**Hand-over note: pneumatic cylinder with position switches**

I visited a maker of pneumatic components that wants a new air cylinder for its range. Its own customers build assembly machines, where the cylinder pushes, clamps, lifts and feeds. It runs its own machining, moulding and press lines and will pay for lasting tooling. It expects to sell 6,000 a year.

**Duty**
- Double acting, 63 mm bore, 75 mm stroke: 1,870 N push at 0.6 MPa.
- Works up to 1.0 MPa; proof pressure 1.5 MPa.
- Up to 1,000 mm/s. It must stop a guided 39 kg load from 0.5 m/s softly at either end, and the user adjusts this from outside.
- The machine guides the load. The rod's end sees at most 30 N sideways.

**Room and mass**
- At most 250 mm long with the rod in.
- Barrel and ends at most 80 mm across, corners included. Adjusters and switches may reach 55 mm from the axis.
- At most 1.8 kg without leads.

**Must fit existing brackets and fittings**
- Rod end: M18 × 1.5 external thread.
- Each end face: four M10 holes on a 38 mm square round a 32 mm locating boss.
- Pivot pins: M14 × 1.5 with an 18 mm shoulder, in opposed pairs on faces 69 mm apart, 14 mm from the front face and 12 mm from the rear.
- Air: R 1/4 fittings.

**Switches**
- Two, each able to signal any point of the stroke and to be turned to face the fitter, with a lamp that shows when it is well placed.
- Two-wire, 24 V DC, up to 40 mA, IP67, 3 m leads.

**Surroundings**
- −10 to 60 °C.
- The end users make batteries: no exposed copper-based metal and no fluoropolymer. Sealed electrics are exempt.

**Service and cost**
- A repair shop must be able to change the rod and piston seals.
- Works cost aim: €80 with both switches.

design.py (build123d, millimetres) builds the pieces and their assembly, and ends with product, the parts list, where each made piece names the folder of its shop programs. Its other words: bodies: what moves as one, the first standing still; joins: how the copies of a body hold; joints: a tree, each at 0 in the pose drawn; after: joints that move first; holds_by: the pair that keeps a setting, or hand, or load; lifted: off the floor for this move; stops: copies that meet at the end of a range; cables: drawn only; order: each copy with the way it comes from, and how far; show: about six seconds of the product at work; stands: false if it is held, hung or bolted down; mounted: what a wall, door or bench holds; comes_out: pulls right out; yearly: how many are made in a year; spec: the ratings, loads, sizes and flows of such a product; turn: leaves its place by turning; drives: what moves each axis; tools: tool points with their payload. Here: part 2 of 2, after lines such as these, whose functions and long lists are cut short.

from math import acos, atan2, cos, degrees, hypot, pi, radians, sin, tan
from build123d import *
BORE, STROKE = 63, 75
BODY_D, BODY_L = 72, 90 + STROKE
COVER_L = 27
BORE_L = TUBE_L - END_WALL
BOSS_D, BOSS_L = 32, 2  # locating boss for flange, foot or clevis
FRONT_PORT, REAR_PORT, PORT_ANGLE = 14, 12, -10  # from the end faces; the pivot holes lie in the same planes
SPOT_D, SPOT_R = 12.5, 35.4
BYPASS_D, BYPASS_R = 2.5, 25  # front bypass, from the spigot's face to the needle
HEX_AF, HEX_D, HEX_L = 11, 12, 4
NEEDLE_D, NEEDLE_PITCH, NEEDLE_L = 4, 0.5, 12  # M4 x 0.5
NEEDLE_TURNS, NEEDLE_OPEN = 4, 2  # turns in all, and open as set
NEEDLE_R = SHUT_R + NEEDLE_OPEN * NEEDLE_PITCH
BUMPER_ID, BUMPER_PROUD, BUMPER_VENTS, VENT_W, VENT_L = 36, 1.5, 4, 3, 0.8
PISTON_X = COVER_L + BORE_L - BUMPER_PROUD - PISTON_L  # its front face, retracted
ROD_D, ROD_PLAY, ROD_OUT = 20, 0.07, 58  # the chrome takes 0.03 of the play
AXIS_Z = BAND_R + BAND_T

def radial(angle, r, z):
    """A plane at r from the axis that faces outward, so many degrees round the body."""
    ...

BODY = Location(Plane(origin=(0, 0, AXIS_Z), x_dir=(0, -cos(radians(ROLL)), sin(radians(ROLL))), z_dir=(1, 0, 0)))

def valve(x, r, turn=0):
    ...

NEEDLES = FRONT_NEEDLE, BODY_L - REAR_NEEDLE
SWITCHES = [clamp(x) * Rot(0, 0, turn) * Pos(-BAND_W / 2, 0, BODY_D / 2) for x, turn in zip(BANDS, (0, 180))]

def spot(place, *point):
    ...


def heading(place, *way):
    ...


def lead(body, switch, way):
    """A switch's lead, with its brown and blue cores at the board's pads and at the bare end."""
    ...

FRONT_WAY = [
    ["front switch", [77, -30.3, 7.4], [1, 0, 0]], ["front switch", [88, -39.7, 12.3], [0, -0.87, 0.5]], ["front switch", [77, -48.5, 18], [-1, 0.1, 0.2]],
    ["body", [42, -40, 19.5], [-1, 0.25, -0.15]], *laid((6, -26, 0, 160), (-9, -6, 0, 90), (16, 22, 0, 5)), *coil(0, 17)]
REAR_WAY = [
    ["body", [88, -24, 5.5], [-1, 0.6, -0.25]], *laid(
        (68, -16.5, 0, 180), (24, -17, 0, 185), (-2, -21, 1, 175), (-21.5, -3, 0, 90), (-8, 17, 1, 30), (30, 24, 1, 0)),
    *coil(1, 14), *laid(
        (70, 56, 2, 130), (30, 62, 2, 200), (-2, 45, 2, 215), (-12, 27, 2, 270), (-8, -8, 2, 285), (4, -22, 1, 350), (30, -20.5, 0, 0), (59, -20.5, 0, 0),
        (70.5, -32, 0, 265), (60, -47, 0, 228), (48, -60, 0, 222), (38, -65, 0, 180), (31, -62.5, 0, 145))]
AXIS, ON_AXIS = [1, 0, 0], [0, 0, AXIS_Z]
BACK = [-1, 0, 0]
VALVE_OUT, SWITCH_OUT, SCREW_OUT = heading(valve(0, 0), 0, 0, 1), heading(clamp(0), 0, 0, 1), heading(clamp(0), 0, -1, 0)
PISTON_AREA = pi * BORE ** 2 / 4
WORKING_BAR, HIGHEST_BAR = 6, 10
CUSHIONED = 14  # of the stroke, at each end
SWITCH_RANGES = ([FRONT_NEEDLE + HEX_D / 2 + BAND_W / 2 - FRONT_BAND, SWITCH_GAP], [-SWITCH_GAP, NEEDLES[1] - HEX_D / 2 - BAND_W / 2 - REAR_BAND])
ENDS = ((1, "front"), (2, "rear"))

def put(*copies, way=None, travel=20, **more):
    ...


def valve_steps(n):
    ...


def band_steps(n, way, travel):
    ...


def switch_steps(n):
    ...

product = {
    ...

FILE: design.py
    "joins": [
        ["Bush-1", "Rod cover-1", "press"], ["Seal retainer-1", "Rod cover-1", "press"], ["Seal retainer-2", "Tube cover-1", "press"],
        *[[a, b, "glue"] for a, b in (("Rear sleeve-1", "Piston rod-1"), ("Needle retainer-1", "Rod cover-1"), ("Needle retainer-2", "Tube cover-1"))],  # thread locker
        ["Rating label-1", "Tube cover-1", "glue"], ["Sticker-1", "Tube cover-1", "glue"],
        *[[f"{plate}-{n}", f"Band-{n}", "weld"] for plate in ("Plain plate", "Tapped plate") for n in (1, 2)],  # spot welds
        *[[f"{a}-{n}", f"{b}-{n}", "glue"] for n in (1, 2) for a, b in (
            ("Lamp lens", "Switch case"), ("Potting", "Switch case"), ("Switch board", "Potting"), ("Cable bush", "Potting"), ("Cable bush", "Switch case"))],
    ],
    "joints": [
        {"name": "stroke", "type": "slide", "on": "body", "moves": "piston rings", "at": ON_AXIS, "axis": BACK, "range": [0, STROKE]},
        {"name": "rod spin", "type": "hinge", "on": "piston rings", "moves": "rod", "at": ON_AXIS, "axis": BACK},
        *[{"name": f"{end} needle", "type": "screw", "on": "body", "moves": f"{end} needle", "at": spot(valve(NEEDLES[n - 1], SPOT_R), 0, 0, 0),
           "axis": VALVE_OUT, "pitch": NEEDLE_PITCH, "range": [-360 * NEEDLE_OPEN, 360 * (NEEDLE_TURNS - NEEDLE_OPEN)],
           "after": {f"{end} lock": 360 * NEEDLE_OPEN + 90}, "holds_by": [f"Lock nut-{n}", f"Needle retainer-{n}"]} for n, end in ENDS],
        # turning a needle in takes its lock nut back first
        *[{"name": f"{end} lock", "type": "screw", "on": f"{end} needle", "moves": f"{end} lock", "at": spot(valve(NEEDLES[n - 1], SPOT_R), 0, 0, 0),
           "axis": VALVE_OUT, "pitch": NEEDLE_PITCH, "range": [0, round(360 * (NEEDLE_R + NEEDLE_L - SPOT_R - HEX_L) / NEEDLE_PITCH) + 90], "comes_out": True} for n, end in ENDS],
        *[{"name": f"{end} switch", "type": "turn-slide", "lifted": True, "on": "body", "moves": f"{end} switch", "at": ON_AXIS, "axis": AXIS,
           "range": {"slide": SWITCH_RANGES[n - 1], "turn": [-180, 180]}, "after": {f"{ENDS[2 - n][1]} switch.turn": 90},
           "holds_by": [f"Band-{n}", "Tube cover-1"]} for n, end in ENDS],
    ],
    "stops": [
        {"joint": "stroke", "at": 0, "between": ["Bumper-2", "Tube cover-1"]},
        {"joint": "stroke", "at": STROKE, "between": ["Bumper-1", "Rod cover-1"]},
        *[{"joint": f"{end} needle", "at": -360 * NEEDLE_OPEN, "between": [f"Cushion needle-{n}", cover]} for (n, end), cover in zip(ENDS, ("Rod cover-1", "Tube cover-1"))],
        *[{"joint": f"{end} needle", "at": 360 * (NEEDLE_TURNS - NEEDLE_OPEN), "between": [f"Cushion needle-{n}", f"Needle retainer-{n}"]} for n, end in ENDS],
    ],
    # These are the push; the pull is a tenth less, by the rod's area
    "drives": [{"joint": "stroke", "by": ["Tube cover-1", "Piston seal-1"], "rated": round(PISTON_AREA * WORKING_BAR / 10),
                "peak": round(PISTON_AREA * HIGHEST_BAR / 10), "speed": 1000}],
    "tools": [{"on": "Piston rod-1", "at": [-ROD_OUT, 0, AXIS_Z], "payload_kg": 39}],  # a guided mass, which the cushions stop from 0.5 m/s
    # Supply: air at 0.05 to 1.0 MPa from the machine's five-port valve, through the two ports; the machine's dump valve is the stop.
    # Rail: 24 V DC (10 to 28 V) from the machine's fused controller, 40 mA at most for each switch.
    # Each two-wire switch lies in series with one controller input, by its own lead of 2 x 0.15 mm2: brown to J1.1 (+), blue to J1.2 (-).
    "cables": [*lead("front switch", SWITCHES[0], FRONT_WAY), *lead("rear switch", SWITCHES[1], REAR_WAY)],
    # Bore, rod, sleeves and every seal go in with lithium soap grease, grade 2, 5 g in all; it fills the piston seal's groove and the rod seal's lips.
    # The rod cover is screwed into its own tube at JOINT_TORQUE, until their flats lie in one plane again.
    "order": [
        put("Tube cover-1"), put("Cushion seal-2", way=BACK, travel=125), put("Seal retainer-2", way=BACK, travel=125),
        {"group": "piston", "steps": [
            put("Piston-1"), put("Piston gasket-1", "Piston seal-1", "Magnet ring-1", "Wear ring-1", in_place="opened"),
            put("Bumper-1", way=BACK), put("Bumper-2", way=AXIS)]},
        {"group": "piston rod", "steps": [
            put("Piston rod-1"), put("Front sleeve-1", way=AXIS, travel=65), put("Sleeve gasket-1", way=AXIS, travel=40),
            put("@piston", way=AXIS, travel=45), put("Sleeve gasket-2", way=AXIS), put("Rear sleeve-1", way=AXIS)]},
        put("@piston rod", way=BACK, travel=140),
        {"group": "rod cover", "steps": [
            put("Rod cover-1"), put("Bush-1", way=AXIS, travel=40), put("Rod seal-1", "Tube gasket-1", in_place="opened"),
            put("Cushion seal-1", way=AXIS), put("Seal retainer-1", way=AXIS)]},
        put("@rod cover", way=BACK, travel=105),
        # slid on here; a band also springs open round the finished cylinder, which is how it is changed
        *band_steps(1, BACK, 110), *band_steps(2, AXIS, 45),
        *valve_steps(1), *valve_steps(2),
        put("Rating label-1", "Sticker-1", way=heading(BODY, 1, 0, 0)),
        *[step for n in (1, 2) for step in (
            *switch_steps(n), put(f"@switch {n}", way=heading(SWITCHES[n - 1], 1, 0, 0), travel=12), put(f"@screw {n}", way=SCREW_OUT))],
        put("Rod nut-1", way=BACK, travel=40),
    ],
    "show": [
        {"light": True, "seconds": 0.5}, {"move": {"stroke": STROKE - CUSHIONED}, "seconds": 0.8}, {"move": {"stroke": STROKE}, "seconds": 0.7},
        {"move": {"rod spin": 180}, "seconds": 1}, {"move": {"stroke": CUSHIONED}, "seconds": 0.8}, {"move": {"stroke": 0}, "seconds": 0.7},
        {"move": {"rod spin": 0}, "seconds": 1},
    ],
    "stands": False, "mounted": ["Rod cover-1"],  # bolted to the machine by its front holes
    "spec": {
        "size": [BODY_L + BOSS_L + ROD_OUT, None, None],
        "grams": 1520,  # 1490 for the cylinder, and an estimate of 30 for both switches with their bands, without leads
        "volts": 24, "ip": 67,  # of the switches
        # the ports take R 1/4 taper fittings; G 1/4 has their diameter and pitch
        "mates": [["Piston rod-1", "M18x1.5"], ["Rod cover-1", "holes 38"], ["Tube cover-1", "holes 38"], ["Rod cover-1", "G1/4"], ["Tube cover-1", "G1/4"]],
        "loads": [{"in": "Tube cover-1", "bar": HIGHEST_BAR}, {"on": "Piston rod-1", "newtons": round(PISTON_AREA * HIGHEST_BAR / 10), "way": AXIS, "at": [-ROD_OUT, 0, AXIS_Z]}],
        "flows": [
            {"of": "air", "bar": HIGHEST_BAR, "in": spot(BODY * Location(radial(PORT_ANGLE, BODY_D / 2, FRONT_PORT)), 0, 0, -4), "out": spot(BODY, BYPASS_R, 0, PISTON_X - 10)},
            {"of": "air", "bar": HIGHEST_BAR, "in": spot(BODY * Location(radial(PORT_ANGLE, BODY_D / 2, BODY_L - REAR_PORT)), 0, 0, -4), "out": spot(BODY, BYPASS_R, 0, COVER_L + BORE_L - BUMPER_PROUD / 2)}],
    },
}
